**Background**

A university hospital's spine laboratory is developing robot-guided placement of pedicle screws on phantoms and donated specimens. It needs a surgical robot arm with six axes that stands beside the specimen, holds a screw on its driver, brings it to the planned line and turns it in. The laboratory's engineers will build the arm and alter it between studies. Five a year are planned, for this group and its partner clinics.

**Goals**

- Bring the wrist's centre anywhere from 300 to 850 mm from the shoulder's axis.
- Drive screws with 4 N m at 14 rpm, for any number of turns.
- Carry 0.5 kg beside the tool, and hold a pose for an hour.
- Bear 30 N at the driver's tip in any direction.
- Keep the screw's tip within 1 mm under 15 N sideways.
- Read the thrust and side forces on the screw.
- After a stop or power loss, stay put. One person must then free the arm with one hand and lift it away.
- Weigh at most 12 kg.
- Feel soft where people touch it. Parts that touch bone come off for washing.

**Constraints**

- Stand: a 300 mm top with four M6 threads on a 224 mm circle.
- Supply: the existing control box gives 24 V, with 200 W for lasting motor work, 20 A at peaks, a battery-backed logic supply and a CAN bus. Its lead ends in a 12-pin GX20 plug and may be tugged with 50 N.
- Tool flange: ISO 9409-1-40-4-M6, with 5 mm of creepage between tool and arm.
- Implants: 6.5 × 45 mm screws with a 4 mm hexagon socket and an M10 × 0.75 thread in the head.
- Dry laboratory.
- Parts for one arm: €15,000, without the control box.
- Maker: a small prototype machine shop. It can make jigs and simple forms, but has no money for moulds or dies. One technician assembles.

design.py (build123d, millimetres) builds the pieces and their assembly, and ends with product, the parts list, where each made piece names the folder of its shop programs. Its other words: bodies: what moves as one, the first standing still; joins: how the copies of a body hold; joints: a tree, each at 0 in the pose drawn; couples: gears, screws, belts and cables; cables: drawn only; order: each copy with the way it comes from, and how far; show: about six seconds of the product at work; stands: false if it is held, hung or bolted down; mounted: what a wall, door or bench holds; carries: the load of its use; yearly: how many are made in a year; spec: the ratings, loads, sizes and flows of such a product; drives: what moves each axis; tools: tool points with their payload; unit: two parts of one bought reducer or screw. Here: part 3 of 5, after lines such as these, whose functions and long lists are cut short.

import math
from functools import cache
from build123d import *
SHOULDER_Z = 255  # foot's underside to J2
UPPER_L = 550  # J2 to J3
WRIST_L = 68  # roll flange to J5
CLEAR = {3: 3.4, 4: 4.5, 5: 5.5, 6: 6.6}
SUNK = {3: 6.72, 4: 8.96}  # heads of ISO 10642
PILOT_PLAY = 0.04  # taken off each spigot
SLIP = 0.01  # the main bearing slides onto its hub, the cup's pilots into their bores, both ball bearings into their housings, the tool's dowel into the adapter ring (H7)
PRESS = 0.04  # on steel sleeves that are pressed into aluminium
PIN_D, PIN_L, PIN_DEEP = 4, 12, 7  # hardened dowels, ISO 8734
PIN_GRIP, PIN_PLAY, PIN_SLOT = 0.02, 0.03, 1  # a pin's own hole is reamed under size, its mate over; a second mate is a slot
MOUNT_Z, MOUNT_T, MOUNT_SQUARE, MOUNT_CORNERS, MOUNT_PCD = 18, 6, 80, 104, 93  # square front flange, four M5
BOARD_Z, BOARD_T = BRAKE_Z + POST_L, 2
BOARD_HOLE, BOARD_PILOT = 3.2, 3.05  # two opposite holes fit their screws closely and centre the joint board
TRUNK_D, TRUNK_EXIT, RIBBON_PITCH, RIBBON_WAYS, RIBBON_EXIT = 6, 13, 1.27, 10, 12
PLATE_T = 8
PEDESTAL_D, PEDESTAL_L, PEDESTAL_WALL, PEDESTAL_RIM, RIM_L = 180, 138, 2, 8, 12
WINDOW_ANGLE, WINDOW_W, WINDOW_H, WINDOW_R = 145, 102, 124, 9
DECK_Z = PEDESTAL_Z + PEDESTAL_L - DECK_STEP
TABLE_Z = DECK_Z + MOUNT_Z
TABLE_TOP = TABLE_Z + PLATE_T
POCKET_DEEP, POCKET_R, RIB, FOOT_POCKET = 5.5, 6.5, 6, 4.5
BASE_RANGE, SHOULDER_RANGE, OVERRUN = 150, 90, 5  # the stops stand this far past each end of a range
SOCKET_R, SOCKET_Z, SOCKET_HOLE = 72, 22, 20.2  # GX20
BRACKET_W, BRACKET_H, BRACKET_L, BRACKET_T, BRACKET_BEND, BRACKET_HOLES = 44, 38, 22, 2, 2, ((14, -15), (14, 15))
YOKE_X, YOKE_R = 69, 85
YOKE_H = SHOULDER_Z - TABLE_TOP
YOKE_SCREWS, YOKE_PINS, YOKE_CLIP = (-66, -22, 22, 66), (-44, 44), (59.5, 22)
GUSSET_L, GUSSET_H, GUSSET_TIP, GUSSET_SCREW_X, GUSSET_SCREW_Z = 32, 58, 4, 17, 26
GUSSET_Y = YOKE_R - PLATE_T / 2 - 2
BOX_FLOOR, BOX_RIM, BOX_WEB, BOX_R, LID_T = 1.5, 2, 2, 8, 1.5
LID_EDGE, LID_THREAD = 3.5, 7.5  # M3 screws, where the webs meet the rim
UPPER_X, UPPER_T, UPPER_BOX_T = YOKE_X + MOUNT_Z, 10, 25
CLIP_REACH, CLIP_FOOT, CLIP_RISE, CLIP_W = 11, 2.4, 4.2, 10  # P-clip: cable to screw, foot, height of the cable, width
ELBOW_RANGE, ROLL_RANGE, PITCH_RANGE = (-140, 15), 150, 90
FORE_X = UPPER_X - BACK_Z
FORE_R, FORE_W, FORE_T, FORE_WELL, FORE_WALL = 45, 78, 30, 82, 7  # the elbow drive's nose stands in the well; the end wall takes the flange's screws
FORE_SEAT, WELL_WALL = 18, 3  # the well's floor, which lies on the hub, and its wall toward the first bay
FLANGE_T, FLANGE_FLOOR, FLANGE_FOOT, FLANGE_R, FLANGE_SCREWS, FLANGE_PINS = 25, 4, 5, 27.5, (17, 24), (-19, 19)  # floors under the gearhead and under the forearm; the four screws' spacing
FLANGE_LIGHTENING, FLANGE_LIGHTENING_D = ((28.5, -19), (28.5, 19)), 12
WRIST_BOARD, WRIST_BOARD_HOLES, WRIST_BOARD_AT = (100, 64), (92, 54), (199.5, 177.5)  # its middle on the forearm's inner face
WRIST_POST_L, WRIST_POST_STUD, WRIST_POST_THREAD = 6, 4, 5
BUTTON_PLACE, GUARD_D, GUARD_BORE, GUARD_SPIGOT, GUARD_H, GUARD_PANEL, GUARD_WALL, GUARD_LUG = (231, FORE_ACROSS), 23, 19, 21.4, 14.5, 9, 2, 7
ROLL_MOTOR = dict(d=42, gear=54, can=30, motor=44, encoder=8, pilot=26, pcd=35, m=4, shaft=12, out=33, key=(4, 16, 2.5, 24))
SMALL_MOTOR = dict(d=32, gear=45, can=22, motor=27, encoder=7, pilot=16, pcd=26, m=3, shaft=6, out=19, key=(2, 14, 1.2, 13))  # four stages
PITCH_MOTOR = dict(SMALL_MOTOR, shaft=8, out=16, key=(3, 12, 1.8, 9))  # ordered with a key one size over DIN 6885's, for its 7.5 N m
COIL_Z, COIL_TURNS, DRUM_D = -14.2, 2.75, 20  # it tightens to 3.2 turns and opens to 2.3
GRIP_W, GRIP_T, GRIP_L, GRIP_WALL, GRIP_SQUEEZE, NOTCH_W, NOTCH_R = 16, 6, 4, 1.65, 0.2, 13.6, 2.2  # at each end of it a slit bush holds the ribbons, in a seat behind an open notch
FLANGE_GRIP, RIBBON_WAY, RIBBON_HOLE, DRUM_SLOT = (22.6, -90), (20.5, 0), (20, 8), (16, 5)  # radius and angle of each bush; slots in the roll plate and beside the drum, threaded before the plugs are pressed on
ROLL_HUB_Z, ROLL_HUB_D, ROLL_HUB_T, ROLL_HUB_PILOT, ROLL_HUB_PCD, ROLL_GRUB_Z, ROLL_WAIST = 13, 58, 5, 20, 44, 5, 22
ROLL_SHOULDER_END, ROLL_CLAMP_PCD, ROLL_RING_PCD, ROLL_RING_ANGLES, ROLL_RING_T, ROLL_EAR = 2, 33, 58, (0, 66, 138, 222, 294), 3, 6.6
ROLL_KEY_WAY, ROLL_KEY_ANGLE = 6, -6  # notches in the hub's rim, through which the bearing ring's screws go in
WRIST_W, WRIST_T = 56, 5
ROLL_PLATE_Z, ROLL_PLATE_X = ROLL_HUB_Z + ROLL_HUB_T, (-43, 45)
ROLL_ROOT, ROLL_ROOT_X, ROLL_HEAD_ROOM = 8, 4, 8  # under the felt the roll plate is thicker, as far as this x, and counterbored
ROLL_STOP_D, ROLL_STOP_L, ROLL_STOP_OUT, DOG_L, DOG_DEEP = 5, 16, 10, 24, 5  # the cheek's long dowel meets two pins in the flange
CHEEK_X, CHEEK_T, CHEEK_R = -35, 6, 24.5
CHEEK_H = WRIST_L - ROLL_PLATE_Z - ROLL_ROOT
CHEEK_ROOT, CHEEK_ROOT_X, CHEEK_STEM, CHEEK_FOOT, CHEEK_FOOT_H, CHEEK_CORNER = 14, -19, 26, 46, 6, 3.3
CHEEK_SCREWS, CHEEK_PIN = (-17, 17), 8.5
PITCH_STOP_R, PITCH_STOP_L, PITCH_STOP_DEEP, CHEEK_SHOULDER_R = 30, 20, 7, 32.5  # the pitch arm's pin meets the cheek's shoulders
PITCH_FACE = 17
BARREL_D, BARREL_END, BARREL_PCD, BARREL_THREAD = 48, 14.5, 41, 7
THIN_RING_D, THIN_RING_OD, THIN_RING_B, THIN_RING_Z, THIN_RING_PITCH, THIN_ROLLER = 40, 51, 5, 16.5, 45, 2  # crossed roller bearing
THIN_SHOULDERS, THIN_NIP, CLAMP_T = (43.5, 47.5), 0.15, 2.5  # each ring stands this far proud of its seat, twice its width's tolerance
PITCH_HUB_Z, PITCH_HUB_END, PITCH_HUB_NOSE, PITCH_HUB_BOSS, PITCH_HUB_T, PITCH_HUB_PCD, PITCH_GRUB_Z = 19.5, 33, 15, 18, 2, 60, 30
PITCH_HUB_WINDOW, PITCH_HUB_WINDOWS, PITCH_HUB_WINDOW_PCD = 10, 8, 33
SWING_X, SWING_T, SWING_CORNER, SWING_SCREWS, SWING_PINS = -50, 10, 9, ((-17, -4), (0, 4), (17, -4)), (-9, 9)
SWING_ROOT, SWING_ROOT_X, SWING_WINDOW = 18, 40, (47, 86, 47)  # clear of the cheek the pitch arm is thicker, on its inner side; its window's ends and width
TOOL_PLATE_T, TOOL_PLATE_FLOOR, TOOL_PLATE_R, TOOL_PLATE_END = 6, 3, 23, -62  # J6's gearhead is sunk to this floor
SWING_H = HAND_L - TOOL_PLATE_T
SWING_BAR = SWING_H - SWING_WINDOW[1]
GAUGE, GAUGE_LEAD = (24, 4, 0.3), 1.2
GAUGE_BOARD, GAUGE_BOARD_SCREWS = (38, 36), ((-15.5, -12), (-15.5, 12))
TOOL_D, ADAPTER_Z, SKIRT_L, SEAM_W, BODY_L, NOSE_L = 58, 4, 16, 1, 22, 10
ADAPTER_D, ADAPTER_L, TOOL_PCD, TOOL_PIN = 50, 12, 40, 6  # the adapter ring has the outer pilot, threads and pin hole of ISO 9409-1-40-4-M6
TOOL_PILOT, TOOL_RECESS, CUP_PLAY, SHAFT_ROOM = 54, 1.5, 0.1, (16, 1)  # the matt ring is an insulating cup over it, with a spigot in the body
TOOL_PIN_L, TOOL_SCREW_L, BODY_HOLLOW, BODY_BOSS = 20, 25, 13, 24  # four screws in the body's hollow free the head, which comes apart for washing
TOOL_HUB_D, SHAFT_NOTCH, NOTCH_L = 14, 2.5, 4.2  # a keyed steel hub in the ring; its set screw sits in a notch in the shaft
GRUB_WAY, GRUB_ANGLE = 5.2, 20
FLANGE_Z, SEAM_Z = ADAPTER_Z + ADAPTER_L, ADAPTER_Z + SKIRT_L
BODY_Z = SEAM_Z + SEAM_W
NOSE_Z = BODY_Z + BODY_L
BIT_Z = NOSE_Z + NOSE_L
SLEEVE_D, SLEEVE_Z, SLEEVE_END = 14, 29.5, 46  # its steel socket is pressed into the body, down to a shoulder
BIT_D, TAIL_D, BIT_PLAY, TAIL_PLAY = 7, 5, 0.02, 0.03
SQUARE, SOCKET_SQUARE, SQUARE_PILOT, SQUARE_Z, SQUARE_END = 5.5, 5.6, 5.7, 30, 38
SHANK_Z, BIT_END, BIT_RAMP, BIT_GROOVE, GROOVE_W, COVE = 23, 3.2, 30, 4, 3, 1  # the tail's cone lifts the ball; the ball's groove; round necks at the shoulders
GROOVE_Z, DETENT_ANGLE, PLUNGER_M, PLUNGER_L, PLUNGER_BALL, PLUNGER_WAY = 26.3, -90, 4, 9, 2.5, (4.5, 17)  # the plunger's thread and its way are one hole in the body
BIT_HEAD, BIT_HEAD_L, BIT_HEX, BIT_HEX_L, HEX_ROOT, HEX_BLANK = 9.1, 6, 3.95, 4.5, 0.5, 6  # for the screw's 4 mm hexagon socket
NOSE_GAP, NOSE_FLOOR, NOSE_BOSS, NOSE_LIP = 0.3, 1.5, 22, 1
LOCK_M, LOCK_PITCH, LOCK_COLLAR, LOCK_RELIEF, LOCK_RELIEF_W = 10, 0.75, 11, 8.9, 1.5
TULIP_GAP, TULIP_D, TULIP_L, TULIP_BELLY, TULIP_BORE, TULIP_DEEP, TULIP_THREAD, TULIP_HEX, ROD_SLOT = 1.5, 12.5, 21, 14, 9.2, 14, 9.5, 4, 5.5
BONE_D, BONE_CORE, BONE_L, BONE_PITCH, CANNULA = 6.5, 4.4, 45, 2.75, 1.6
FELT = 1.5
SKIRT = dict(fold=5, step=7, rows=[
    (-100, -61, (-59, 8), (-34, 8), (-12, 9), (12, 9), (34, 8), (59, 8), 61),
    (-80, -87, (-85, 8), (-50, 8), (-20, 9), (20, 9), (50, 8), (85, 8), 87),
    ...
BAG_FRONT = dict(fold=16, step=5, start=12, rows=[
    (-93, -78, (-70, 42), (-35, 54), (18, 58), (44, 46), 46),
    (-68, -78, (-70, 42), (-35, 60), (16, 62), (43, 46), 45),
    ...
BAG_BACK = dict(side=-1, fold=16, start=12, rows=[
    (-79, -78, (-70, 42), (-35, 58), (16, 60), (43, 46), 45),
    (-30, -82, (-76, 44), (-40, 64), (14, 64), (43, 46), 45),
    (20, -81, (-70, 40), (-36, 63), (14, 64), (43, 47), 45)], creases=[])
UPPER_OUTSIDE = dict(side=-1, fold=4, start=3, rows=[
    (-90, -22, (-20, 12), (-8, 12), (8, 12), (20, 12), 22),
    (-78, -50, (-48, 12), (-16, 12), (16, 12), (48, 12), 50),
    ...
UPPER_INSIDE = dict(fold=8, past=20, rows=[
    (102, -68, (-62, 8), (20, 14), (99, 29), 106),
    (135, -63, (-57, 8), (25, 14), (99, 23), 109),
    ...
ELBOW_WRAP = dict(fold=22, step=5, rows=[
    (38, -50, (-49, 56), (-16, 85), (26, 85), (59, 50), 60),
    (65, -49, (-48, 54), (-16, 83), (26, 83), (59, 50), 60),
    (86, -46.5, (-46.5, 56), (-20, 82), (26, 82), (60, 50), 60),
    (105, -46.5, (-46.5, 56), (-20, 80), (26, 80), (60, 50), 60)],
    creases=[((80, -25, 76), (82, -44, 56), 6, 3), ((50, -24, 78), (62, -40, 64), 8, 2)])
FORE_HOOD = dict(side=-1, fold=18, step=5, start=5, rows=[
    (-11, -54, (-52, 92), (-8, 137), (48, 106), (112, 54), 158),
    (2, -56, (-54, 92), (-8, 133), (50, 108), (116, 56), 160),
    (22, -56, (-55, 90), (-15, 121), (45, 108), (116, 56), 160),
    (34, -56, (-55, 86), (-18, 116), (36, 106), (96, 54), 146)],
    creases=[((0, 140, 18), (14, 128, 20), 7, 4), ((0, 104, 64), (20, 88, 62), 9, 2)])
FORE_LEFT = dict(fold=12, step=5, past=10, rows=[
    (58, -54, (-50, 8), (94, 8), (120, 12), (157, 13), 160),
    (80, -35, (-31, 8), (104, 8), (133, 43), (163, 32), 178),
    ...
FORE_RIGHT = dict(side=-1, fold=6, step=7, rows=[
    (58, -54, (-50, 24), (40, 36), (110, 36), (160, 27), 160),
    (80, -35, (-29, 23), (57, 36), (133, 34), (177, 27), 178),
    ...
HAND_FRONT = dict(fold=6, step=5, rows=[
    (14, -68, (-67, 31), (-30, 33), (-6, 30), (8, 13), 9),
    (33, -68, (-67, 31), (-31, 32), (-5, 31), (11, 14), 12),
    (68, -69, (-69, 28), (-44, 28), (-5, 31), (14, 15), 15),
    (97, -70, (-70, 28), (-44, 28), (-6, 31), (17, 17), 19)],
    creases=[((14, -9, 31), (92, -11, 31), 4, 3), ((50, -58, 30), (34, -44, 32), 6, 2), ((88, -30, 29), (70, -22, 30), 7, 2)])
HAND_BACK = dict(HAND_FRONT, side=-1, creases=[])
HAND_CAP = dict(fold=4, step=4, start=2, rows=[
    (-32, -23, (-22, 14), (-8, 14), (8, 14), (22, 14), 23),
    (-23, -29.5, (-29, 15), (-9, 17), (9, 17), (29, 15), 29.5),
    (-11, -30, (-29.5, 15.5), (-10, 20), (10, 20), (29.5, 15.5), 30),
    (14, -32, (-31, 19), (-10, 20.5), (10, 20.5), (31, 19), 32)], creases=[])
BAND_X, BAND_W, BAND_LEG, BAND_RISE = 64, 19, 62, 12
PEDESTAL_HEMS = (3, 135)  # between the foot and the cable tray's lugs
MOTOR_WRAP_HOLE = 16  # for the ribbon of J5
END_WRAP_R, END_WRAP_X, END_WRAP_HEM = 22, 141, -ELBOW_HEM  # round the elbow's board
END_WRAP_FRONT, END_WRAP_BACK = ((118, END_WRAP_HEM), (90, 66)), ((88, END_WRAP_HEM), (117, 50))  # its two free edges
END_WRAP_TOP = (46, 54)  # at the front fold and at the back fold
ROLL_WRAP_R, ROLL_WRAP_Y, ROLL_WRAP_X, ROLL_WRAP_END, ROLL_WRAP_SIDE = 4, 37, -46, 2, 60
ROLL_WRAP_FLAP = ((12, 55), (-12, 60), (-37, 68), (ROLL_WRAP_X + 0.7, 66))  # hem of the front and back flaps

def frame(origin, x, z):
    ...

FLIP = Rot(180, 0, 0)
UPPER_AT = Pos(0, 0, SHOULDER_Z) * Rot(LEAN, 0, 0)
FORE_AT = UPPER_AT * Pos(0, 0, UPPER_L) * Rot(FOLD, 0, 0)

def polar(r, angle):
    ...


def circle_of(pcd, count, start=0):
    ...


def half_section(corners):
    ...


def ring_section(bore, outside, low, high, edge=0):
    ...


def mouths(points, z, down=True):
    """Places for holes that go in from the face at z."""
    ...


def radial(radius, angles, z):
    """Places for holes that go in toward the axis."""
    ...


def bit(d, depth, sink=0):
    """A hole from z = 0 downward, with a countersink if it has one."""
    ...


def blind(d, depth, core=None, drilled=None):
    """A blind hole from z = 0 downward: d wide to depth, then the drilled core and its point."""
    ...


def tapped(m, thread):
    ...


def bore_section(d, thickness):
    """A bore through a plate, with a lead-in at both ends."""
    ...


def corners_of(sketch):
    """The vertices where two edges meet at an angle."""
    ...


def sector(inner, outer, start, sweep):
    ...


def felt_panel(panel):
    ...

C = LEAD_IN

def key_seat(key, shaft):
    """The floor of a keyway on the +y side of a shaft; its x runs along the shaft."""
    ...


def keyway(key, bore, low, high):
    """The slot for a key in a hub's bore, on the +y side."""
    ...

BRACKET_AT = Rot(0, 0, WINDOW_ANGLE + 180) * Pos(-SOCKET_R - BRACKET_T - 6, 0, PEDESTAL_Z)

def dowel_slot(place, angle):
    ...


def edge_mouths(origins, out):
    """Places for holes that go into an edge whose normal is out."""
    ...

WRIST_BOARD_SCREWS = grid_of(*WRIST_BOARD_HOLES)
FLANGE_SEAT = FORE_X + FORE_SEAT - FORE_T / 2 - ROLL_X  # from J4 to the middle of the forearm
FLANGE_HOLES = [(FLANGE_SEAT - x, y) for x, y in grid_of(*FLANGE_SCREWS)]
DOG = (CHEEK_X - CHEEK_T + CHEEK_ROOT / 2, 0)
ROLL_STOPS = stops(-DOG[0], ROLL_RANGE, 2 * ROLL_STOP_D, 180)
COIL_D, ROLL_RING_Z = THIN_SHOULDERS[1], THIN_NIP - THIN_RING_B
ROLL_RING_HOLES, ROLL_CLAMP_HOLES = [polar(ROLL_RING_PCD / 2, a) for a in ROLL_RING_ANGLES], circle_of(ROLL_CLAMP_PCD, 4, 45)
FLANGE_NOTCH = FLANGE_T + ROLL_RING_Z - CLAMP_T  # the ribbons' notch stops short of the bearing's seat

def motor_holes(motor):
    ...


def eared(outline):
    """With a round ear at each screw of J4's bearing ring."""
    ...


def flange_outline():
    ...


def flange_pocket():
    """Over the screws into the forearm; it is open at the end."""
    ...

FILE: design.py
def grip_notch(grip):
    """A bush's seat, behind a notch that is open outward."""
    with BuildSketch() as cut:
        with Locations(Rot(0, 0, grip[1]) * Pos(grip[0], 0)):
            SlotOverall(GRIP_W - GRIP_SQUEEZE, GRIP_T - GRIP_SQUEEZE, rotation=90)
            with Locations((-NOTCH_R, 0)):
                RectangleRounded(ROLL_HUB_D / 2 + 3 * NOTCH_R - grip[0], NOTCH_W, NOTCH_R, align=(Align.MIN, Align.CENTER))
    return cut.sketch


def make_roll_flange():
    """Carries J4 and its bearing at the forearm's end; the gearhead and the forearm lie on z = 0."""
    with BuildPart() as flange:
        extrude(flange_outline(), FLANGE_T, dir=(0, 0, 1))
        with Locations((0, 0, FLANGE_T)):
            add(bit(COIL_D, FLANGE_T - FLANGE_FLOOR), mode=Mode.SUBTRACT)
            add(bit(THIN_RING_OD, -ROLL_RING_Z, THIN_RING_OD + 0.6), mode=Mode.SUBTRACT)
        extrude(Pos(0, 0, FLANGE_FOOT) * flange_pocket(), FLANGE_T, mode=Mode.SUBTRACT)
        extrude(grip_notch(FLANGE_GRIP), FLANGE_NOTCH, mode=Mode.SUBTRACT)
        revolve(bore_section(ROLL_MOTOR["pilot"], FLANGE_FLOOR), Axis.Z, mode=Mode.SUBTRACT)
        with Locations(*mouths(motor_holes(ROLL_MOTOR), FLANGE_FLOOR), *mouths(FLANGE_HOLES, FLANGE_FOOT)):
            add(bit(CLEAR[4], FLANGE_FOOT, SUNK[4]), mode=Mode.SUBTRACT)
        with Locations(*FLANGE_LIGHTENING):
            Hole(FLANGE_LIGHTENING_D / 2)
        with Locations((FLANGE_SEAT, FLANGE_PINS[0])):
            Hole((PIN_D + PIN_PLAY) / 2)
        extrude(dowel_slot((FLANGE_SEAT, FLANGE_PINS[1]), 90), FLANGE_FOOT, mode=Mode.SUBTRACT)
        with Locations(*mouths(ROLL_STOPS, FLANGE_T)):
            add(blind(ROLL_STOP_D - PIN_GRIP, ROLL_STOP_L - ROLL_STOP_OUT), mode=Mode.SUBTRACT)
        with Locations(*mouths(ROLL_RING_HOLES, FLANGE_T)):
            add(tapped(3, LID_THREAD), mode=Mode.SUBTRACT)
    return flange.part


def roll_ring_outline():
    with BuildSketch() as outline:
        add(eared(Circle(FLANGE_R, mode=Mode.PRIVATE)))
    return outline.sketch


def make_roll_ring():
    """Clamps the outer ring of J4's bearing in the flange."""
    with BuildPart() as ring:
        extrude(roll_ring_outline(), ROLL_RING_T, dir=(0, 0, 1))
        Hole(THIN_SHOULDERS[1] / 2)
        with Locations(*ROLL_RING_HOLES):
            Hole(CLEAR[3] / 2)
    return ring.part


def wrist_board_outline():
    with BuildSketch() as outline:
        RectangleRounded(*WRIST_BOARD, 4)
    return outline.sketch


def make_wrist_board():
    with BuildPart() as board:
        extrude(wrist_board_outline(), BOARD_T)
        with Locations(*WRIST_BOARD_SCREWS):
            Hole(BOARD_HOLE / 2)
    return board.part

def make_cable_clip():
    """Nylon P-clip for 6 mm; the cable runs along y."""
    with BuildPart() as clip:
        with BuildSketch(Plane.XZ):
            with Locations((0, CLIP_RISE)):
                Circle(CLIP_RISE)
            Rectangle(CLIP_REACH + 5, CLIP_FOOT, align=(Align.MIN, Align.MIN))
            with Locations((0, CLIP_RISE)):
                Circle(TRUNK_D / 2, mode=Mode.SUBTRACT)
        extrude(amount=CLIP_W / 2, both=True)
        with Locations((CLIP_REACH, 0)):
            Hole(2.2)
    return clip.part


# ---------------------------------------------------------------- wrist gear motors: the gearhead's face lies on z = 0, the shaft points along +z
def make_gearhead(motor):
    d, length = motor["d"], motor["gear"]
    with BuildPart() as head:
        revolve(half_section([(0, -length), (d, -length, 0.5), (d, 0, 0.4), (motor["pilot"] - PILOT_PLAY, 0), (motor["pilot"] - PILOT_PLAY, 2, 0.3), (motor["shaft"] + 0.1, 2), (motor["shaft"] + 0.1, -14), (0, -14)]), Axis.Z)
        with Locations(*motor_holes(motor)):
            add(bit(motor["m"], 7), mode=Mode.SUBTRACT)
    return head.part


def make_motor_can(motor):
    with BuildPart() as can:
        with BuildSketch(Plane.XY.offset(-motor["gear"])):
            Circle(motor["can"] / 2)
        extrude(amount=-motor["motor"])
    return can.part


def motor_back(motor):
    return -motor["gear"] - motor["motor"] - motor["encoder"]


def make_encoder(motor):
    with BuildPart() as encoder:
        with BuildSketch(Plane.XY.offset(motor_back(motor))):
            Circle(motor["can"] / 2 + 0.3)
        extrude(amount=motor["encoder"])
        chamfer(encoder.faces().sort_by(Axis.Z)[0].edges(), 0.6)
    return encoder.part


def shaft_key_seat(motor):
    return key_seat(motor["key"], motor["shaft"])


def make_keyed_shaft(motor):
    d, key = motor["shaft"], motor["key"]
    with BuildPart() as shaft:
        revolve(half_section([(0, -14), (d, -14), (d, 2.2), (d - 0.02, 2.2), (d - 0.02, motor["out"], 0.4), (0, motor["out"])]), Axis.Z)
        with BuildSketch(shaft_key_seat(motor)):
            SlotOverall(key[1], key[0])
        extrude(amount=key[0], mode=Mode.SUBTRACT)
    return shaft.part


TOOL_FACE = -TOOL_PLATE_FLOOR  # of J6's gearhead
GRUB_Z = ADAPTER_Z + SKIRT_L / 2


def make_tool_shaft():
    """Its notch looks along +x."""
    with BuildPart() as shaft:
        add(make_keyed_shaft(SMALL_MOTOR))
        with Locations((SHAFT_NOTCH, 0, GRUB_Z - TOOL_FACE)):
            Box(2, SMALL_MOTOR["shaft"], NOTCH_L, align=(Align.MIN, Align.CENTER, Align.CENTER), mode=Mode.SUBTRACT)
    return shaft.part


# ---------------------------------------------------------------- wrist brackets
ROLL_HUB_HOLES, ROLL_KEY_WAYS = circle_of(ROLL_HUB_PCD, 4, 45), [polar(ROLL_RING_PCD / 2, a + ROLL_KEY_ANGLE) for a in ROLL_RING_ANGLES[1:]]
ROLL_HUB_TOP, ROLL_HUB_END, ROLL_SEAT_Z = FLANGE_FLOOR + C - FLANGE_T, ROLL_PLATE_Z + WRIST_T - 1, ROLL_RING_Z + THIN_NIP
DRUM_END = ROLL_RING_Z - CLAMP_T
ROLL_HUB_OUTSIDE = [(DRUM_D, ROLL_HUB_TOP, C), (DRUM_D, DRUM_END), (ROLL_WAIST, DRUM_END, C), (ROLL_WAIST, ROLL_SEAT_Z),
                    (THIN_RING_D - SLIP, ROLL_SEAT_Z, 0.3), (THIN_RING_D - SLIP, THIN_NIP), (THIN_SHOULDERS[0], THIN_NIP),
                    (THIN_SHOULDERS[0], ROLL_SHOULDER_END), (ROLL_WAIST, ROLL_SHOULDER_END), (ROLL_WAIST, ROLL_HUB_Z),
                    (ROLL_HUB_D, ROLL_HUB_Z), (ROLL_HUB_D, ROLL_PLATE_Z, 0.3), (ROLL_HUB_PILOT - PILOT_PLAY, ROLL_PLATE_Z), (ROLL_HUB_PILOT - PILOT_PLAY, ROLL_HUB_END, C)]
ROLL_HUB_INSIDE = [(ROLL_MOTOR["shaft"] + PIN_PLAY, ROLL_HUB_TOP, 0.3), (ROLL_MOTOR["shaft"] + PIN_PLAY, ROLL_HUB_END)]
DRUM_SLOT_X = (ROLL_WAIST + DRUM_SLOT[1]) / 2 + 0.3


def drum_slot():
    with BuildSketch() as slot:
        with Locations((DRUM_SLOT_X, 0)):
            SlotOverall(*DRUM_SLOT, rotation=90)
    return slot.sketch


def make_roll_hub():
    """The flange's face is z = 0."""
    with BuildPart() as hub:
        revolve(half_section([*ROLL_HUB_OUTSIDE, *ROLL_HUB_INSIDE[::-1]]), Axis.Z)
        add(keyway(ROLL_MOTOR["key"], ROLL_MOTOR["shaft"], ROLL_HUB_TOP, ROLL_HUB_END), mode=Mode.SUBTRACT)
        extrude(Pos(0, 0, ROLL_SEAT_Z) * drum_slot(), ROLL_SHOULDER_END - ROLL_SEAT_Z, mode=Mode.SUBTRACT)
        extrude(Pos(0, 0, ROLL_HUB_Z) * grip_notch(RIBBON_WAY), ROLL_HUB_T, mode=Mode.SUBTRACT)
        with Locations(*mouths(ROLL_HUB_HOLES, ROLL_PLATE_Z)):
            add(bit(4, ROLL_HUB_T), mode=Mode.SUBTRACT)
        with Locations(*mouths(ROLL_CLAMP_HOLES, ROLL_SHOULDER_END)):
            add(bit(3, ROLL_SHOULDER_END - ROLL_SEAT_Z), mode=Mode.SUBTRACT)
        with Locations(*ROLL_KEY_WAYS):
            Hole(ROLL_KEY_WAY / 2)
        with Locations(*radial(ROLL_WAIST / 2, [90], ROLL_GRUB_Z)):
            add(bit(3, ROLL_WAIST / 2), mode=Mode.SUBTRACT)  # a set screw takes up the key's play
    return hub.part


def roll_clamp_opening():
    """Round the drum's foot, and the ribbons beside it."""
    with BuildSketch() as opening:
        Circle(ROLL_WAIST / 2 + 0.1)
        RectangleRounded(DRUM_SLOT_X + DRUM_SLOT[1] / 2, DRUM_SLOT[0] - 1, NOTCH_R, align=(Align.MIN, Align.CENTER))
    return opening.sketch


def make_roll_clamp():
    """Clamps the inner ring of J4's bearing on the hub."""
    with BuildPart() as clamp:
        with BuildSketch():
            Circle(THIN_SHOULDERS[0] / 2)
            add(roll_clamp_opening(), mode=Mode.SUBTRACT)
        extrude(amount=CLAMP_T)
        with Locations(*mouths(ROLL_CLAMP_HOLES, CLAMP_T)):
            add(bit(CLEAR[3], CLAMP_T, SUNK[3]), mode=Mode.SUBTRACT)
    return clamp.part


def make_ribbon_bush():
    with BuildPart() as bush:
        with BuildSketch():
            SlotOverall(GRIP_W, GRIP_T, rotation=90)
            SlotOverall(GRIP_W - 2 * GRIP_WALL + 0.3, GRIP_T - 2 * GRIP_WALL, rotation=90, mode=Mode.SUBTRACT)
        extrude(amount=GRIP_L)
    return bush.part


def tongue(square_end, round_end, radius, width=WRIST_W):
    """A wrist plate: square at one x, round at the other."""
    way = 1 if round_end > square_end else -1
    with BuildSketch() as outline:
        with BuildLine():
            Polyline((round_end, radius), (square_end + way * 30, width / 2), (square_end, width / 2), (square_end, -width / 2), (square_end + way * 30, -width / 2), (round_end, -radius))
            ThreePointArc((round_end, -radius), (round_end + way * radius, 0), (round_end, radius))
        make_face()
    return outline.sketch


def roll_plate_outline():
    return tongue(ROLL_PLATE_X[0], ROLL_PLATE_X[1] - WRIST_W / 2, WRIST_W / 2)


def ribbon_hole():
    with BuildSketch() as slot:
        with Locations(polar(*RIBBON_WAY)):
            SlotOverall(*RIBBON_HOLE, rotation=90)
    return slot.sketch


CHEEK_HOLES, CHEEK_DOWEL = [(DOG[0], y) for y in CHEEK_SCREWS], (DOG[0], CHEEK_PIN)


def make_roll_plate():
    with BuildPart() as plate:
        extrude(roll_plate_outline(), ROLL_ROOT, dir=(0, 0, 1))
        with Locations((ROLL_ROOT_X, 0, WRIST_T)):
            Box(WRIST_W, 2 * WRIST_W, ROLL_ROOT, align=(Align.MIN, Align.CENTER, Align.MIN), mode=Mode.SUBTRACT)
        extrude(ribbon_hole(), WRIST_T, mode=Mode.SUBTRACT)
        with Locations(FLIP):
            add(bit(ROLL_HUB_PILOT, ROLL_ROOT, ROLL_HUB_PILOT + 2 * C), mode=Mode.SUBTRACT)
        with Locations(*mouths(ROLL_HUB_HOLES, ROLL_ROOT)):
            CounterBoreHole(CLEAR[4] / 2, ROLL_HEAD_ROOM / 2, ROLL_ROOT - WRIST_T)
        with Locations(*mouths(CHEEK_HOLES, 0, down=False)):
            add(bit(CLEAR[4], ROLL_ROOT, SUNK[4]), mode=Mode.SUBTRACT)
        with Locations(DOG):
            Hole((ROLL_STOP_D + PIN_PLAY) / 2)
        extrude(dowel_slot(CHEEK_DOWEL, 90), ROLL_ROOT, mode=Mode.SUBTRACT)
    return plate.part


BARREL_HOLES, SWING_STOP = circle_of(BARREL_PCD, 4, 45), (PITCH_STOP_R, 0)
CHEEK_LOW, CHEEK_MIDDLE = CHEEK_T - CHEEK_ROOT, CHEEK_T - CHEEK_ROOT / 2
CHEEK_SHOULDER = PITCH_RANGE + OVERRUN + math.degrees(math.asin(PIN_D / 2 / PITCH_STOP_R))


def cheek_outline():
    with BuildSketch() as outline:
        Circle(CHEEK_R)
        add(sector(CHEEK_R - 1, CHEEK_SHOULDER_R, CHEEK_SHOULDER, 360 - 2 * CHEEK_SHOULDER))
        Rectangle(CHEEK_H, CHEEK_STEM, align=(Align.MAX, Align.CENTER))
        with Locations((-CHEEK_H, 0)):
            Rectangle(CHEEK_FOOT_H, CHEEK_FOOT, align=(Align.MIN, Align.CENTER))
        fillet([v for v in corners_of(outline) if abs(v.Y) < CHEEK_STEM / 2 + 0.1 or abs(math.hypot(v.X, v.Y) - CHEEK_R) < 0.1], CHEEK_CORNER)
    return outline.sketch


def make_roll_cheek():
    """J5's gearhead passes through it; z = 0 is its inner face."""
    with BuildPart() as cheek:
        extrude(Pos(0, 0, CHEEK_LOW) * cheek_outline(), CHEEK_ROOT, dir=(0, 0, 1))
        with Locations((CHEEK_ROOT_X, 0, 0)):
            Box(2 * CHEEK_H, 2 * CHEEK_H, CHEEK_ROOT, align=(Align.MIN, Align.CENTER, Align.MAX), mode=Mode.SUBTRACT)
        revolve(bore_section(PITCH_MOTOR["d"] + PILOT_PLAY, CHEEK_T), Axis.Z, mode=Mode.SUBTRACT)
        with Locations(*mouths(BARREL_HOLES, 0, down=False)):
            add(bit(CLEAR[3], CHEEK_T, SUNK[3]), mode=Mode.SUBTRACT)
        with Locations(*edge_mouths([(-CHEEK_H, y, CHEEK_MIDDLE) for y in CHEEK_SCREWS], (-1, 0, 0))):
            add(bit(4, CHEEK_FOOT_H + 1), mode=Mode.SUBTRACT)
        for y, d, deep in ((0, ROLL_STOP_D, DOG_DEEP), (CHEEK_PIN, PIN_D, PIN_DEEP)):
            with Locations(*edge_mouths([(-CHEEK_H, y, CHEEK_MIDDLE)], (-1, 0, 0))):
                add(blind(d - PIN_GRIP, deep), mode=Mode.SUBTRACT)
    return cheek.part


THIN_RING_END = THIN_RING_Z + THIN_RING_B
BARREL_OUTSIDE = [(BARREL_D, CHEEK_T, 0.3), (BARREL_D, BARREL_END), (THIN_SHOULDERS[0], BARREL_END), (THIN_SHOULDERS[0], THIN_RING_Z), (THIN_RING_D - SLIP, THIN_RING_Z), (THIN_RING_D - SLIP, THIN_RING_END - THIN_NIP, C)]
BARREL_INSIDE = [(PITCH_MOTOR["d"] + PILOT_PLAY, CHEEK_T, C), (PITCH_MOTOR["d"] + PILOT_PLAY, PITCH_FACE), (PITCH_MOTOR["pilot"], PITCH_FACE, 0.3), (PITCH_MOTOR["pilot"], THIN_RING_END - THIN_NIP)]


def make_pitch_barrel():
    """Holds J5's gearhead and carries its bearing."""
    with BuildPart() as barrel:
        revolve(half_section([*BARREL_OUTSIDE, *BARREL_INSIDE[::-1]]), Axis.Z)
        with Locations(*motor_holes(PITCH_MOTOR)):
            Hole(CLEAR[3] / 2)
        with Locations(*mouths(BARREL_HOLES, CHEEK_T, down=False)):
            add(tapped(3, BARREL_THREAD), mode=Mode.SUBTRACT)
    return barrel.part


def make_pitch_clamp():
    """The gearhead's screws draw it onto the bearing's inner ring."""
    with BuildPart() as clamp:
        revolve(ring_section(PITCH_MOTOR["pilot"], THIN_SHOULDERS[0], 0, CLAMP_T), Axis.Z)
        with Locations(*mouths(motor_holes(PITCH_MOTOR), CLAMP_T)):
            add(bit(CLEAR[3], CLAMP_T, SUNK[3]), mode=Mode.SUBTRACT)
    return clamp.part


SWING_Z = CHEEK_X - SWING_X  # the pitch arm's inner face, from the cheek's
PITCH_HUB_HOLES = circle_of(PITCH_HUB_PCD, 4, 45)
PITCH_HUB_FACE = SWING_Z + SWING_T + THIN_NIP
PITCH_HUB_BACK = PITCH_HUB_FACE + PITCH_HUB_T
PITCH_HUB_BLANK = round(2 * (math.sqrt(2) * (WRIST_W / 2 - SWING_CORNER) + SWING_CORNER) + 1)
PITCH_HUB_OUTSIDE = [(PITCH_HUB_NOSE, PITCH_HUB_Z, 0.3), (PITCH_HUB_NOSE, THIN_RING_END), (THIN_RING_OD - PILOT_PLAY, THIN_RING_END, 0.3), (THIN_RING_OD - PILOT_PLAY, PITCH_HUB_FACE),
                     (PITCH_HUB_BLANK, PITCH_HUB_FACE), (PITCH_HUB_BLANK, PITCH_HUB_BACK), (PITCH_HUB_BOSS, PITCH_HUB_BACK), (PITCH_HUB_BOSS, PITCH_HUB_END, C)]
PITCH_HUB_INSIDE = [(PITCH_MOTOR["shaft"], PITCH_HUB_Z, 0.3), (PITCH_MOTOR["shaft"], PITCH_HUB_END)]
PITCH_HUB_WAYS = circle_of(PITCH_HUB_WINDOW_PCD, PITCH_HUB_WINDOWS)


def pitch_hub_outline():
    with BuildSketch() as outline:
        RectangleRounded(WRIST_W, WRIST_W, SWING_CORNER)
    return outline.sketch


def make_pitch_hub():
    """Keyed to J5's shaft, which gives it only torque; its rim clamps the bearing's outer ring in the pitch arm."""
    with BuildPart() as hub:
        revolve(half_section([*PITCH_HUB_OUTSIDE, *PITCH_HUB_INSIDE[::-1]]), Axis.Z)
        extrude(pitch_hub_outline(), PITCH_HUB_END, mode=Mode.INTERSECT)
        revolve(ring_section(PITCH_HUB_NOSE, THIN_SHOULDERS[1], THIN_RING_END, PITCH_HUB_FACE), Axis.Z, mode=Mode.SUBTRACT)  # room for the clamp
        add(keyway(PITCH_MOTOR["key"], PITCH_MOTOR["shaft"], PITCH_HUB_Z, PITCH_HUB_END), mode=Mode.SUBTRACT)
        with Locations(*PITCH_HUB_WAYS):
            Hole(PITCH_HUB_WINDOW / 2)
        with Locations(*mouths(PITCH_HUB_HOLES, PITCH_HUB_BACK)):
            add(bit(CLEAR[3], PITCH_HUB_T, SUNK[3]), mode=Mode.SUBTRACT)
        with Locations(*radial(PITCH_HUB_BOSS / 2, [90], PITCH_GRUB_Z)):
            add(bit(3, PITCH_HUB_BOSS / 2), mode=Mode.SUBTRACT)  # the set screw bears on the key
    return hub.part


def swing_window():
    start, end, width = SWING_WINDOW
    with BuildSketch() as window:
        with Locations(((start + end) / 2, 0)):
            RectangleRounded(end - start, width, POCKET_R)
    return window.sketch


def swing_outline():
    with BuildSketch() as outline:
        with Locations((SWING_H, 0)):
            Rectangle(SWING_H + WRIST_W / 2, WRIST_W, align=(Align.MAX, Align.CENTER))
        fillet([v for v in outline.vertices() if v.X < 0], SWING_CORNER)
    return outline.sketch


GAUGE_BOARD_HOLES = [(SWING_ROOT_X + GAUGE_BOARD[0] / 2 + x, y) for x, y in GAUGE_BOARD_SCREWS]
SWING_SHOULDER, SWING_LOW, SWING_MIDDLE = THIN_RING_Z - SWING_Z, SWING_T - SWING_ROOT, SWING_T - SWING_ROOT / 2


def make_pitch_arm():
    """Turns on J5's bearing."""
    with BuildPart() as arm:
        extrude(Pos(0, 0, SWING_LOW) * swing_outline(), SWING_ROOT, dir=(0, 0, 1))
        with Locations((SWING_ROOT_X, 0, 0)):
            Box(2 * WRIST_W, 2 * WRIST_W, SWING_ROOT, align=(Align.MAX, Align.CENTER, Align.MAX), mode=Mode.SUBTRACT)
        extrude(swing_window(), SWING_T, both=True, mode=Mode.SUBTRACT)
        revolve(half_section([(0, 0), (THIN_SHOULDERS[1], 0), (THIN_SHOULDERS[1], SWING_SHOULDER), (THIN_RING_OD, SWING_SHOULDER), (THIN_RING_OD, SWING_T - C), (THIN_RING_OD + 2 * C, SWING_T), (0, SWING_T)]), Axis.Z, mode=Mode.SUBTRACT)
        with Locations(*PITCH_HUB_HOLES):
            Hole(3 / 2)
        with Locations(*mouths(GAUGE_BOARD_HOLES, SWING_LOW, down=False)):
            add(tapped(3, LID_THREAD), mode=Mode.SUBTRACT)
        with Locations(*mouths([SWING_STOP], 0, down=False)):
            add(blind(PIN_D - PIN_GRIP, PITCH_STOP_DEEP), mode=Mode.SUBTRACT)
        with Locations(*edge_mouths([(SWING_H, y, SWING_MIDDLE + z) for y, z in SWING_SCREWS], (1, 0, 0))):
            add(bit(4, SWING_BAR + 2), mode=Mode.SUBTRACT)
        with Locations(*edge_mouths([(SWING_H, y, SWING_MIDDLE) for y in SWING_PINS], (1, 0, 0))):
            add(bit(PIN_D - PIN_GRIP, SWING_BAR + 2), mode=Mode.SUBTRACT)
    return arm.part


SWING_HOLES, SWING_DOWELS = [(SWING_X - SWING_MIDDLE - z, y) for y, z in SWING_SCREWS], [(SWING_X - SWING_MIDDLE, y) for y in SWING_PINS]
GEARHEAD_ROOM, GEARHEAD_SUNK = SMALL_MOTOR["d"] + 0.5, TOOL_PLATE_T - TOOL_PLATE_FLOOR


def tool_plate_outline():
    return tongue(TOOL_PLATE_END, 0, TOOL_PLATE_R)


def make_tool_plate():
    """The pitch arm's end lies on z = 0."""
    with BuildPart() as plate:
        extrude(tool_plate_outline(), TOOL_PLATE_T, dir=(0, 0, 1))
        with Locations(FLIP):
            add(bit(GEARHEAD_ROOM, GEARHEAD_SUNK), mode=Mode.SUBTRACT)
        revolve(Pos(0, 0, GEARHEAD_SUNK) * bore_section(SMALL_MOTOR["pilot"], TOOL_PLATE_FLOOR), Axis.Z, mode=Mode.SUBTRACT)
        with Locations(*motor_holes(SMALL_MOTOR)):
            Hole(CLEAR[3] / 2)
        with Locations(*mouths(SWING_HOLES, TOOL_PLATE_T)):
            add(bit(CLEAR[4], TOOL_PLATE_T, SUNK[4]), mode=Mode.SUBTRACT)
        with Locations(SWING_DOWELS[0]):
            Hole((PIN_D + PIN_PLAY) / 2)
        extrude(dowel_slot(SWING_DOWELS[1], 90), TOOL_PLATE_T, mode=Mode.SUBTRACT)
    return plate.part


def make_strain_bridge():
    """Two grids at each end, so that it reads the change of the bending moment along it."""
    with BuildPart() as foil:
        Box(*GAUGE, align=(Align.CENTER, Align.CENTER, Align.MIN))
    return foil.part


def gauge_board_outline():
    with BuildSketch() as outline:
        RectangleRounded(*GAUGE_BOARD, 2)
    return outline.sketch


def make_gauge_board():
    with BuildPart() as board:
        extrude(gauge_board_outline(), BOARD_T)
        with Locations(*GAUGE_BOARD_SCREWS):
            Hole(BOARD_HOLE / 2)
    return board.part


# ---------------------------------------------------------------- tool
TOOL_HOLES = circle_of(TOOL_PCD, 4, 45)
TOOL_DOWEL = (-TOOL_PCD / 2, 0)
TOOL_HUB_OUTSIDE = [(TOOL_HUB_D + PRESS, ADAPTER_Z, 0.3), (TOOL_HUB_D + PRESS, FLANGE_Z, C)]
TOOL_HUB_INSIDE = [(SMALL_MOTOR["shaft"], ADAPTER_Z, 0.3), (SMALL_MOTOR["shaft"], FLANGE_Z)]


def make_tool_hub():
    with BuildPart() as hub:
        revolve(half_section([*TOOL_HUB_OUTSIDE, *TOOL_HUB_INSIDE[::-1]]), Axis.Z)
        add(keyway(SMALL_MOTOR["key"], SMALL_MOTOR["shaft"], ADAPTER_Z, FLANGE_Z), mode=Mode.SUBTRACT)
        with Locations(*radial(TOOL_HUB_D, [0], GRUB_Z)):
            add(bit(4, TOOL_HUB_D), mode=Mode.SUBTRACT)
    return hub.part


ADAPTER_OUTSIDE = [(ADAPTER_D - 2 * SLIP, ADAPTER_Z, C), (ADAPTER_D - 2 * SLIP, FLANGE_Z, C)]
ADAPTER_INSIDE = [(TOOL_HUB_D, ADAPTER_Z, 0.3), (TOOL_HUB_D, FLANGE_Z)]


def make_adapter_ring():
    with BuildPart() as ring:
        revolve(half_section([*ADAPTER_OUTSIDE, *ADAPTER_INSIDE[::-1]]), Axis.Z)
        with Locations(*TOOL_HOLES):
            Hole(6 / 2)
        with Locations(TOOL_DOWEL):
            Hole((TOOL_PIN + SLIP) / 2)
        with Locations(*radial(TOOL_D / 2, [0], GRUB_Z)):
            add(bit(GRUB_WAY, TOOL_D / 2), mode=Mode.SUBTRACT)
    return ring.part


BODY_SEAT = BODY_Z + TOOL_RECESS
INSULATOR_OUTSIDE = [(TOOL_D, ADAPTER_Z, C), (TOOL_D, SEAM_Z, C), (TOOL_PILOT - CUP_PLAY, SEAM_Z), (TOOL_PILOT - CUP_PLAY, BODY_SEAT, 0.3)]
INSULATOR_INSIDE = [(ADAPTER_D + CUP_PLAY, ADAPTER_Z, C), (ADAPTER_D + CUP_PLAY, FLANGE_Z), (SHAFT_ROOM[0], FLANGE_Z), (SHAFT_ROOM[0], FLANGE_Z + SHAFT_ROOM[1])]


def make_tool_insulator():
    """With the plastic screws and dowel it parts all that touches the patient from the arm's metal: by 6.5 along its holes, and by more than 12 over its outside."""
    with BuildPart() as cup:
        revolve(half_section([*INSULATOR_OUTSIDE, (0, BODY_SEAT), (0, INSULATOR_INSIDE[-1][1]), *INSULATOR_INSIDE[::-1]]), Axis.Z)
        with Locations(*TOOL_HOLES):
            Hole(CLEAR[6] / 2)
        with Locations(TOOL_DOWEL):
            Hole((TOOL_PIN + CUP_PLAY) / 2)
        with Locations(*radial(TOOL_D / 2, [0], GRUB_Z)):
            add(bit(GRUB_WAY, TOOL_D / 2), mode=Mode.SUBTRACT)
    return cup.part


BODY_FLOOR = NOSE_Z - BODY_HOLLOW
BODY_OUTSIDE = [(TOOL_D, BODY_Z, 0.2), (TOOL_D, NOSE_Z, 0.2)]
BODY_RECESS = [(TOOL_PILOT, BODY_Z, 0.3), (TOOL_PILOT, BODY_SEAT)]
BODY_BORE = [(SLEEVE_D, NOSE_Z, C), (SLEEVE_D, SLEEVE_Z), (TAIL_D, SLEEVE_Z), (TAIL_D, BODY_SEAT)]


def make_coupling_body():
    """Its hollow is open toward the nose, and drains."""
    with BuildPart() as body:
        revolve(half_section([*BODY_RECESS[::-1], *BODY_OUTSIDE, *BODY_BORE]), Axis.Z)
        revolve(ring_section(BODY_BOSS, TOOL_PILOT, BODY_FLOOR, NOSE_Z), Axis.Z, mode=Mode.SUBTRACT)
        with Locations(*TOOL_HOLES):
            Hole(CLEAR[6] / 2)
        with Locations(TOOL_DOWEL):
            Hole((TOOL_PIN - PIN_GRIP) / 2)
        with Locations(*radial(TOOL_D / 2, [DETENT_ANGLE], GROOVE_Z)):
            add(bit(*PLUNGER_WAY), mode=Mode.SUBTRACT)
            add(bit(PLUNGER_M, TOOL_D / 2), mode=Mode.SUBTRACT)
    return body.part


NOSE_TOP, LOCK_Z, LOCK_SEAT = NOSE_Z + NOSE_GAP, SLEEVE_END + NOSE_GAP / 2, BIT_Z - NOSE_LIP
NOSE_OUTSIDE = [(TOOL_D, NOSE_TOP, 0.2), (TOOL_D, BIT_Z, C)]
NOSE_INSIDE = [(TOOL_PILOT, NOSE_TOP), (TOOL_PILOT, LOCK_Z), (SLEEVE_D, LOCK_Z, 0.3), (SLEEVE_D, LOCK_SEAT), (LOCK_COLLAR + 0.2, LOCK_SEAT), (LOCK_COLLAR + 0.2, BIT_Z)]


def make_coupling_nose():
    with BuildPart() as nose:
        revolve(half_section([*NOSE_OUTSIDE, *NOSE_INSIDE[::-1]]), Axis.Z)
        revolve(ring_section(NOSE_BOSS, TOOL_PILOT, LOCK_Z, BIT_Z - NOSE_FLOOR), Axis.Z, mode=Mode.SUBTRACT)
    return nose.part


SLEEVE_OUTSIDE = [(SLEEVE_D + PRESS, SLEEVE_Z, C), (SLEEVE_D + PRESS, SLEEVE_END, C)]
SLEEVE_INSIDE = [(BIT_D, SLEEVE_END, C), (BIT_D, SQUARE_END), (SQUARE_PILOT, SQUARE_END), (SQUARE_PILOT, SLEEVE_Z)]


def make_bit_socket():
    """A round pilot, and behind it the square, whose mouth takes the bit's thrust."""
    with BuildPart() as socket:
        revolve(half_section([*SLEEVE_OUTSIDE, *SLEEVE_INSIDE]), Axis.Z)
        Box(SOCKET_SQUARE, SOCKET_SQUARE, 2 * BIT_Z, mode=Mode.SUBTRACT)
    return socket.part


PLUNGER_X = TAIL_D / 2 + 0.1 + PLUNGER_L  # its nose lies just under the pilot's wall


def make_ball_plunger():
    """The ball stands out toward -z, pushed in as far as the bit's groove pushes it."""
    with BuildPart() as plunger:
        add(bit(PLUNGER_M, PLUNGER_L))
        with Locations((0, 0, (BIT_GROOVE + PLUNGER_BALL) / 2 - PLUNGER_X)):
            Sphere(PLUNGER_BALL / 2 - 0.02)
        Box(0.6, PLUNGER_M, 1.4, mode=Mode.SUBTRACT)
    return plunger.part


TULIP_Z = BIT_Z + TULIP_GAP
HEX_Z, TIP_Z = TULIP_Z + TULIP_DEEP, TULIP_Z + TULIP_L + BONE_L
HEAD_Z = HEX_Z - BIT_HEAD_L
LOCK_GROOVE = (TULIP_Z - C, TULIP_Z - C + LOCK_RELIEF_W)
LOCK_OUTSIDE = [(SLEEVE_D + PRESS, LOCK_Z, 0.3), (SLEEVE_D + PRESS, LOCK_SEAT, C), (LOCK_COLLAR, LOCK_SEAT), (LOCK_COLLAR, LOCK_GROOVE[0]), (LOCK_M, LOCK_GROOVE[0]), (LOCK_M, HEAD_Z, C)]


def make_lock_sleeve():
    """Once the screw is in the bone the arm lifts off the bit, and the nose is unscrewed by hand."""
    with BuildPart() as sleeve:
        revolve(half_section([(BIT_D + PIN_PLAY, LOCK_Z), *LOCK_OUTSIDE, (BIT_D + PIN_PLAY, HEAD_Z)]), Axis.Z)
        revolve(ring_section(LOCK_RELIEF, LOCK_COLLAR, *LOCK_GROOVE), Axis.Z, mode=Mode.SUBTRACT)
    return sleeve.part


BIT_STEM, BIT_TAIL = BIT_D - BIT_PLAY, TAIL_D - TAIL_PLAY
RAMP_Z = SHANK_Z + (BIT_TAIL - BIT_END) / 2 / math.tan(math.radians(BIT_RAMP))
BIT_SHANK = [(BIT_END, SHANK_Z), (BIT_TAIL, RAMP_Z), (BIT_TAIL, SQUARE_Z), (BIT_STEM, SQUARE_Z, C), (BIT_STEM, HEAD_Z)]
BIT_FRONT = [(BIT_HEAD, HEAD_Z), (BIT_HEAD, HEX_Z, 0.3), (HEX_BLANK, HEX_Z), (HEX_BLANK, HEX_Z + BIT_HEX_L, 1.1)]
BIT_COVES = ((BIT_GROOVE, GROOVE_Z, GROOVE_W), *((d - 0.4, z - COVE / 2, COVE) for d, z in ((TAIL_D, SQUARE_Z), (SQUARE, SQUARE_END), (BIT_D, HEAD_Z))))  # root, middle and width of the round grooves


def make_driver_bit():
    with BuildPart() as driver:
        revolve(half_section([(0, SHANK_Z), *BIT_SHANK, *BIT_FRONT, (0, HEX_Z + BIT_HEX_L)]), Axis.Z)
        with BuildSketch(Plane.XZ):
            for root, z, width in BIT_COVES:
                with Locations((root / 2 + width, z)):
                    SlotOverall(2 * width, width)
        revolve(axis=Axis.Z, mode=Mode.SUBTRACT)
        with BuildSketch(Plane.XY.offset(SQUARE_Z)):
            Circle(BIT_D)
            Rectangle(SQUARE, SQUARE, mode=Mode.SUBTRACT)
        extrude(amount=SQUARE_END - SQUARE_Z, mode=Mode.SUBTRACT)
        for k in range(6):  # each flat of the hexagon runs out in a radius
            with BuildSketch(Plane.XZ.rotated((0, 0, 60 * k + 30))):
                with Locations((BIT_HEX / 2, HEX_Z)):
                    RectangleRounded(BIT_HEAD, BIT_HEAD, HEX_ROOT, align=(Align.MIN, Align.MIN))
            extrude(amount=BIT_HEAD, both=True, mode=Mode.SUBTRACT)
    return driver.part


def make_pedicle_screw():
    # Head and shank are one piece, in line as they hang on the tool; a polyaxial head's swivel is left off
    neck = TULIP_Z + TULIP_L
    with BuildPart() as screw:
        with BuildSketch(mode=Mode.PRIVATE) as lobe:
            with Locations(((BONE_D - BONE_CORE) / 4, 0)):
                Circle((BONE_D + BONE_CORE) / 4)
        turns = round((BONE_L - 4) / BONE_PITCH)
        add(Pos(0, 0, neck + 1) * Solid.extrude_linear_with_rotation(lobe.sketch.face(), (0, 0, 0), (0, 0, turns * BONE_PITCH), 360 * turns))
        revolve(half_section([(0, TULIP_Z), (TULIP_D, TULIP_Z, 0.6), (TULIP_D, neck - 8), (TULIP_BELLY, neck - 5), (TULIP_BELLY, neck - 3), (TULIP_D - 1, neck - 0.5), (BONE_D + 0.4, neck), (BONE_D + 0.2, neck + 3), (0, neck + 3)]), Axis.Z)
        revolve(half_section([(0, TIP_Z - 4), (BONE_CORE - 0.1, TIP_Z - 4), (2.2, TIP_Z), (0, TIP_Z)]), Axis.Z)
        with Locations(Pos(0, 0, TULIP_Z) * FLIP):
            add(bit(LOCK_M, TULIP_THREAD), mode=Mode.SUBTRACT)  # the thread for its cap
            add(bit(TULIP_BORE, TULIP_DEEP), mode=Mode.SUBTRACT)
            add(bit(HEX_BLANK + 0.2, TULIP_DEEP + HEX_ROOT), mode=Mode.SUBTRACT)
        with BuildSketch(Plane.YZ):
            with Locations((0, TULIP_Z)):
                SlotOverall(2 * (TULIP_DEEP - 1), ROD_SLOT, rotation=90)  # for the rod
        extrude(amount=TULIP_D, both=True, mode=Mode.SUBTRACT)
        with BuildSketch(Plane.XY.offset(HEX_Z)):
            RegularPolygon(TULIP_HEX / 2, 6, major_radius=False)
        extrude(amount=BIT_HEX_L + 0.5, mode=Mode.SUBTRACT)
        with Locations((0, 0, TIP_Z)):
            Hole(CANNULA / 2)
    return screw.part


def make_turntable_cover():
    return felt_panel(SKIRT)

def make_drive_cover_front():
    return felt_panel(BAG_FRONT)


def make_drive_cover_back():
    return felt_panel(BAG_BACK)


def make_upper_cover_outside():
    return felt_panel(UPPER_OUTSIDE)


def make_upper_cover_inside():
    return felt_panel(UPPER_INSIDE)


def make_elbow_cover():
    return felt_panel(ELBOW_WRAP)


def make_forearm_cover_top():
    return felt_panel(FORE_HOOD)


def make_forearm_cover_left():
    return felt_panel(FORE_LEFT)


def make_forearm_cover_right():
    with BuildPart() as cover:
        add(felt_panel(FORE_RIGHT))
        with Locations(BUTTON_PLACE):
            Hole(GUARD_D / 2 + 0.5)
    return cover.part


def make_hand_cover_front():
    return felt_panel(HAND_FRONT)


def make_hand_cover_back():
    return felt_panel(HAND_BACK)


def make_hand_cover_cap():
    return felt_panel(HAND_CAP)


# ---------------------------------------------------------------- felt covers, cut flat and folded
def yoke_cover_outline():
    side, low, top = GUSSET_Y - PLATE_T / 2 - 1, 6 - YOKE_H, MOUNT_SQUARE / 2 + 2
    shoulder = GUSSET_H + 1 - YOKE_H
    with BuildSketch() as outline:
        with BuildLine():
            Polyline((YOKE_R, 0), (YOKE_R, shoulder), (side, shoulder), (side, low), (top, low), (top, top), (-top, top), (-top, low), (-side, low), (-side, shoulder), (-YOKE_R, shoulder), (-YOKE_R, 0))
            ThreePointArc((-YOKE_R, 0), (0, YOKE_R), (YOKE_R, 0))
        make_face()
        fillet([v for v in outline.vertices() if abs(v.Y - top) < 1], 8)
        with Locations((top, YOKE_CLIP[1])):
            RectangleRounded(2 * (YOKE_CLIP[0] + 7 - top), CLIP_W + 4, 2, mode=Mode.SUBTRACT)  # round the cable clip
    return outline.sketch


def make_yoke_cover():
    with BuildPart() as cover:
        extrude(yoke_cover_outline(), FELT, dir=(0, 0, 1))
    return cover.part


def make_yoke_band():
    with BuildPart() as band:
        with BuildSketch():
            for r, mode in ((YOKE_R + FELT, Mode.ADD), (YOKE_R, Mode.SUBTRACT)):
                with BuildLine():
                    Polyline((-r, 0), (-r, -BAND_LEG), (r, -BAND_LEG), (r, 0))
                    ThreePointArc((r, 0), (0, r), (-r, 0))
                make_face(mode=mode)
        extrude(amount=BAND_W, dir=(0, 0, 1))
    return band.part


END_WRAP_SIDES = (ELBOW_WRAP["rows"][-1][1] - FELT, ELBOW_WRAP["rows"][-1][-1] + FELT)  # it lies on the elbow cover


def make_board_cover():
    """Wrapped round the elbow's brake and board; J3 is its x axis."""
    front, back = END_WRAP_SIDES
    fold, top = END_WRAP_X - END_WRAP_R, END_WRAP_FRONT[1][1]
    with BuildPart() as wrap:
        with BuildSketch(Plane.XY.offset(END_WRAP_HEM)):
            for grow, mode in ((FELT, Mode.ADD), (0, Mode.SUBTRACT)):
                with Locations((0, (front + back) / 2)):
                    RectangleRounded(2 * (END_WRAP_X + grow), back - front + 2 * grow, END_WRAP_R + grow, mode=mode)
        extrude(amount=top - END_WRAP_HEM)
        for y, (low, high), height in ((front - 5, END_WRAP_FRONT, END_WRAP_TOP[0]), (back + 5, END_WRAP_BACK, END_WRAP_TOP[1])):
            with BuildSketch(Plane.XZ.offset(-y)):  # the free edge and the top edge of each side
                Polygon((-200, END_WRAP_HEM), low, high, (fold, height), (200, height), (200, 100), (-200, 100), align=None)
            extrude(amount=END_WRAP_R + 5, dir=(0, 1 if y < 0 else -1, 0), mode=Mode.SUBTRACT)
        with BuildSketch(Plane.YZ.offset(fold)):  # the top edge between the folds
            Polygon((front + END_WRAP_R, END_WRAP_TOP[0]), (back - END_WRAP_R, END_WRAP_TOP[1]), (back - END_WRAP_R, 100), (front + END_WRAP_R, 100), align=None)
        extrude(amount=50, mode=Mode.SUBTRACT)
        split(bisect_by=Plane.YZ)
    return wrap.part


def make_pedestal_cover():
    """Wrapped round the pedestal; its ends meet over the window."""
    with BuildPart() as cover:
        revolve(ring_section(PEDESTAL_D, PEDESTAL_D + 2 * FELT, *PEDESTAL_HEMS), Axis.Z)
        with BuildSketch(Plane.YZ):
            RectangleRounded(WINDOW_W, 2 * WINDOW_H, WINDOW_R)
        extrude(amount=PEDESTAL_D, mode=Mode.SUBTRACT)
    return cover.part


def make_pitch_motor_cover():
    """Round J5's motor and encoder, and over the encoder's edge."""
    d, top, back = PITCH_MOTOR["can"] + 0.6, -PITCH_MOTOR["gear"] - 0.5, motor_back(PITCH_MOTOR)
    with BuildPart() as cover:
        revolve(half_section([(d, top), (d + 2 * FELT, top), (d + 2 * FELT, back - FELT), (MOTOR_WRAP_HOLE, back - FELT), (MOTOR_WRAP_HOLE, back), (d, back)]), Axis.Z)
    return cover.part


def roll_cover_notch():
    """Round the roll hub's waist and the long dowel."""
    with BuildSketch() as cut:
        for x, d in ((0, ROLL_WAIST + 2), (DOG[0], ROLL_STOP_D + 1)):
            with Locations((x + WRIST_W / 2, 0)):
                SlotCenterToCenter(WRIST_W, d)
    return cut.sketch


def make_roll_cover():
    """A lid on the roll hub with three loose flaps, which the hand's cover brushes aside as it pitches."""
    r, top = ROLL_WRAP_R, ROLL_HUB_Z
    corner, half = ROLL_WRAP_X + r, ROLL_WRAP_Y - r
    with BuildPart() as cover:
        with BuildSketch(Plane.YZ.offset(corner)):  # lid with its front and back folds
            for grow, mode in ((FELT, Mode.ADD), (0, Mode.SUBTRACT)):
                with Locations((0, top + 2 * r)):
                    RectangleRounded(2 * (ROLL_WRAP_Y + grow), 4 * r + 2 * grow, r + grow, mode=mode)
            with Locations((0, top + r)):
                Rectangle(100, 50, align=(Align.CENTER, Align.MIN), mode=Mode.SUBTRACT)
        extrude(amount=ROLL_WRAP_END - corner)
        for y in (ROLL_WRAP_Y, -ROLL_WRAP_Y - FELT):
            with BuildSketch(Plane.XZ.offset(-y)):
                Polygon((ROLL_WRAP_FLAP[-1][0], top + r), (ROLL_WRAP_END, top + r), *ROLL_WRAP_FLAP, align=None)
            extrude(amount=FELT, dir=(0, 1, 0))
        with BuildSketch(Plane.XZ):  # left fold
            with Locations((corner, top + r)):
                add(sector(r, r + FELT, 180, 90))
        extrude(amount=half - 1, both=True)
        with BuildSketch(Plane.YZ.offset(ROLL_WRAP_X)):  # left flap; it meets the other two at the corners
            with Locations((0, top + r)):
                Rectangle(2 * (ROLL_WRAP_Y + FELT), ROLL_WRAP_SIDE - top - r, align=(Align.CENTER, Align.MIN))
            with Locations((0, WRIST_L)):
                Circle(BARREL_D / 2 + 2, mode=Mode.SUBTRACT)
        extrude(amount=-FELT)
        extrude(Pos(0, 0, top) * roll_cover_notch(), -FELT, mode=Mode.SUBTRACT)
    return cover.part


# ---------------------------------------------------------------- places
def on(place, points, z=0, down=True):
    return [place * mouth for mouth in mouths(points, z, down)]


def each(places, points, z=0, down=True):
    return [mouth for place in places for mouth in on(place, points, z, down)]


def plugged(face, plug):
    return face * Pos(*plug[:2]) * Rot(0, 0, plug[2])


DECK_AT = Pos(0, 0, DECK_Z)
TABLE_AT = Pos(0, 0, TABLE_Z)
YOKE_AT = frame((YOKE_X, 0, SHOULDER_Z), (0, 1, 0), (1, 0, 0))
GUSSETS_AT = [frame((YOKE_X, y - PLATE_T / 2, TABLE_TOP), (-1, 0, 0), (0, 1, 0)) for y in (-GUSSET_Y, GUSSET_Y)]
UPPER_PLATE = UPPER_AT * frame((UPPER_X, 0, 0), (0, 0, 1), (1, 0, 0))
FORE_PLATE = FORE_AT * frame((FORE_X, 0, 0), (0, 0, 1), (-1, 0, 0))
FORE_BOX = FORE_PLATE * Pos(0, 0, -FORE_SEAT)
FORE_LID_AT, UPPER_LID_AT, TRAY_AT = FORE_BOX * Pos(0, 0, -LID_T), UPPER_PLATE * Pos(0, 0, UPPER_BOX_T), DECK_AT * Pos(0, 0, PLATE_T)
DRIVES = [frame((0, 0, TABLE_Z), (1, 0, 0), (0, 0, -1)), frame((UPPER_X, 0, SHOULDER_Z), (0, -1, 0), (-1, 0, 0)), UPPER_AT * frame((FORE_X, 0, UPPER_L), (0, 1, 0), (1, 0, 0))]
OUTPUTS = [link * FLIP for link in (TABLE_AT, UPPER_PLATE, FORE_PLATE)]
CAPPED = DRIVES[:2]
SOCKET_AT = BRACKET_AT * frame((BRACKET_T, 0, SOCKET_Z), (0, 1, 0), (-1, 0, 0))
WRIST_BOARD_ON = FORE_BOX * Pos(*WRIST_BOARD_AT, FORE_T + WRIST_POST_L)
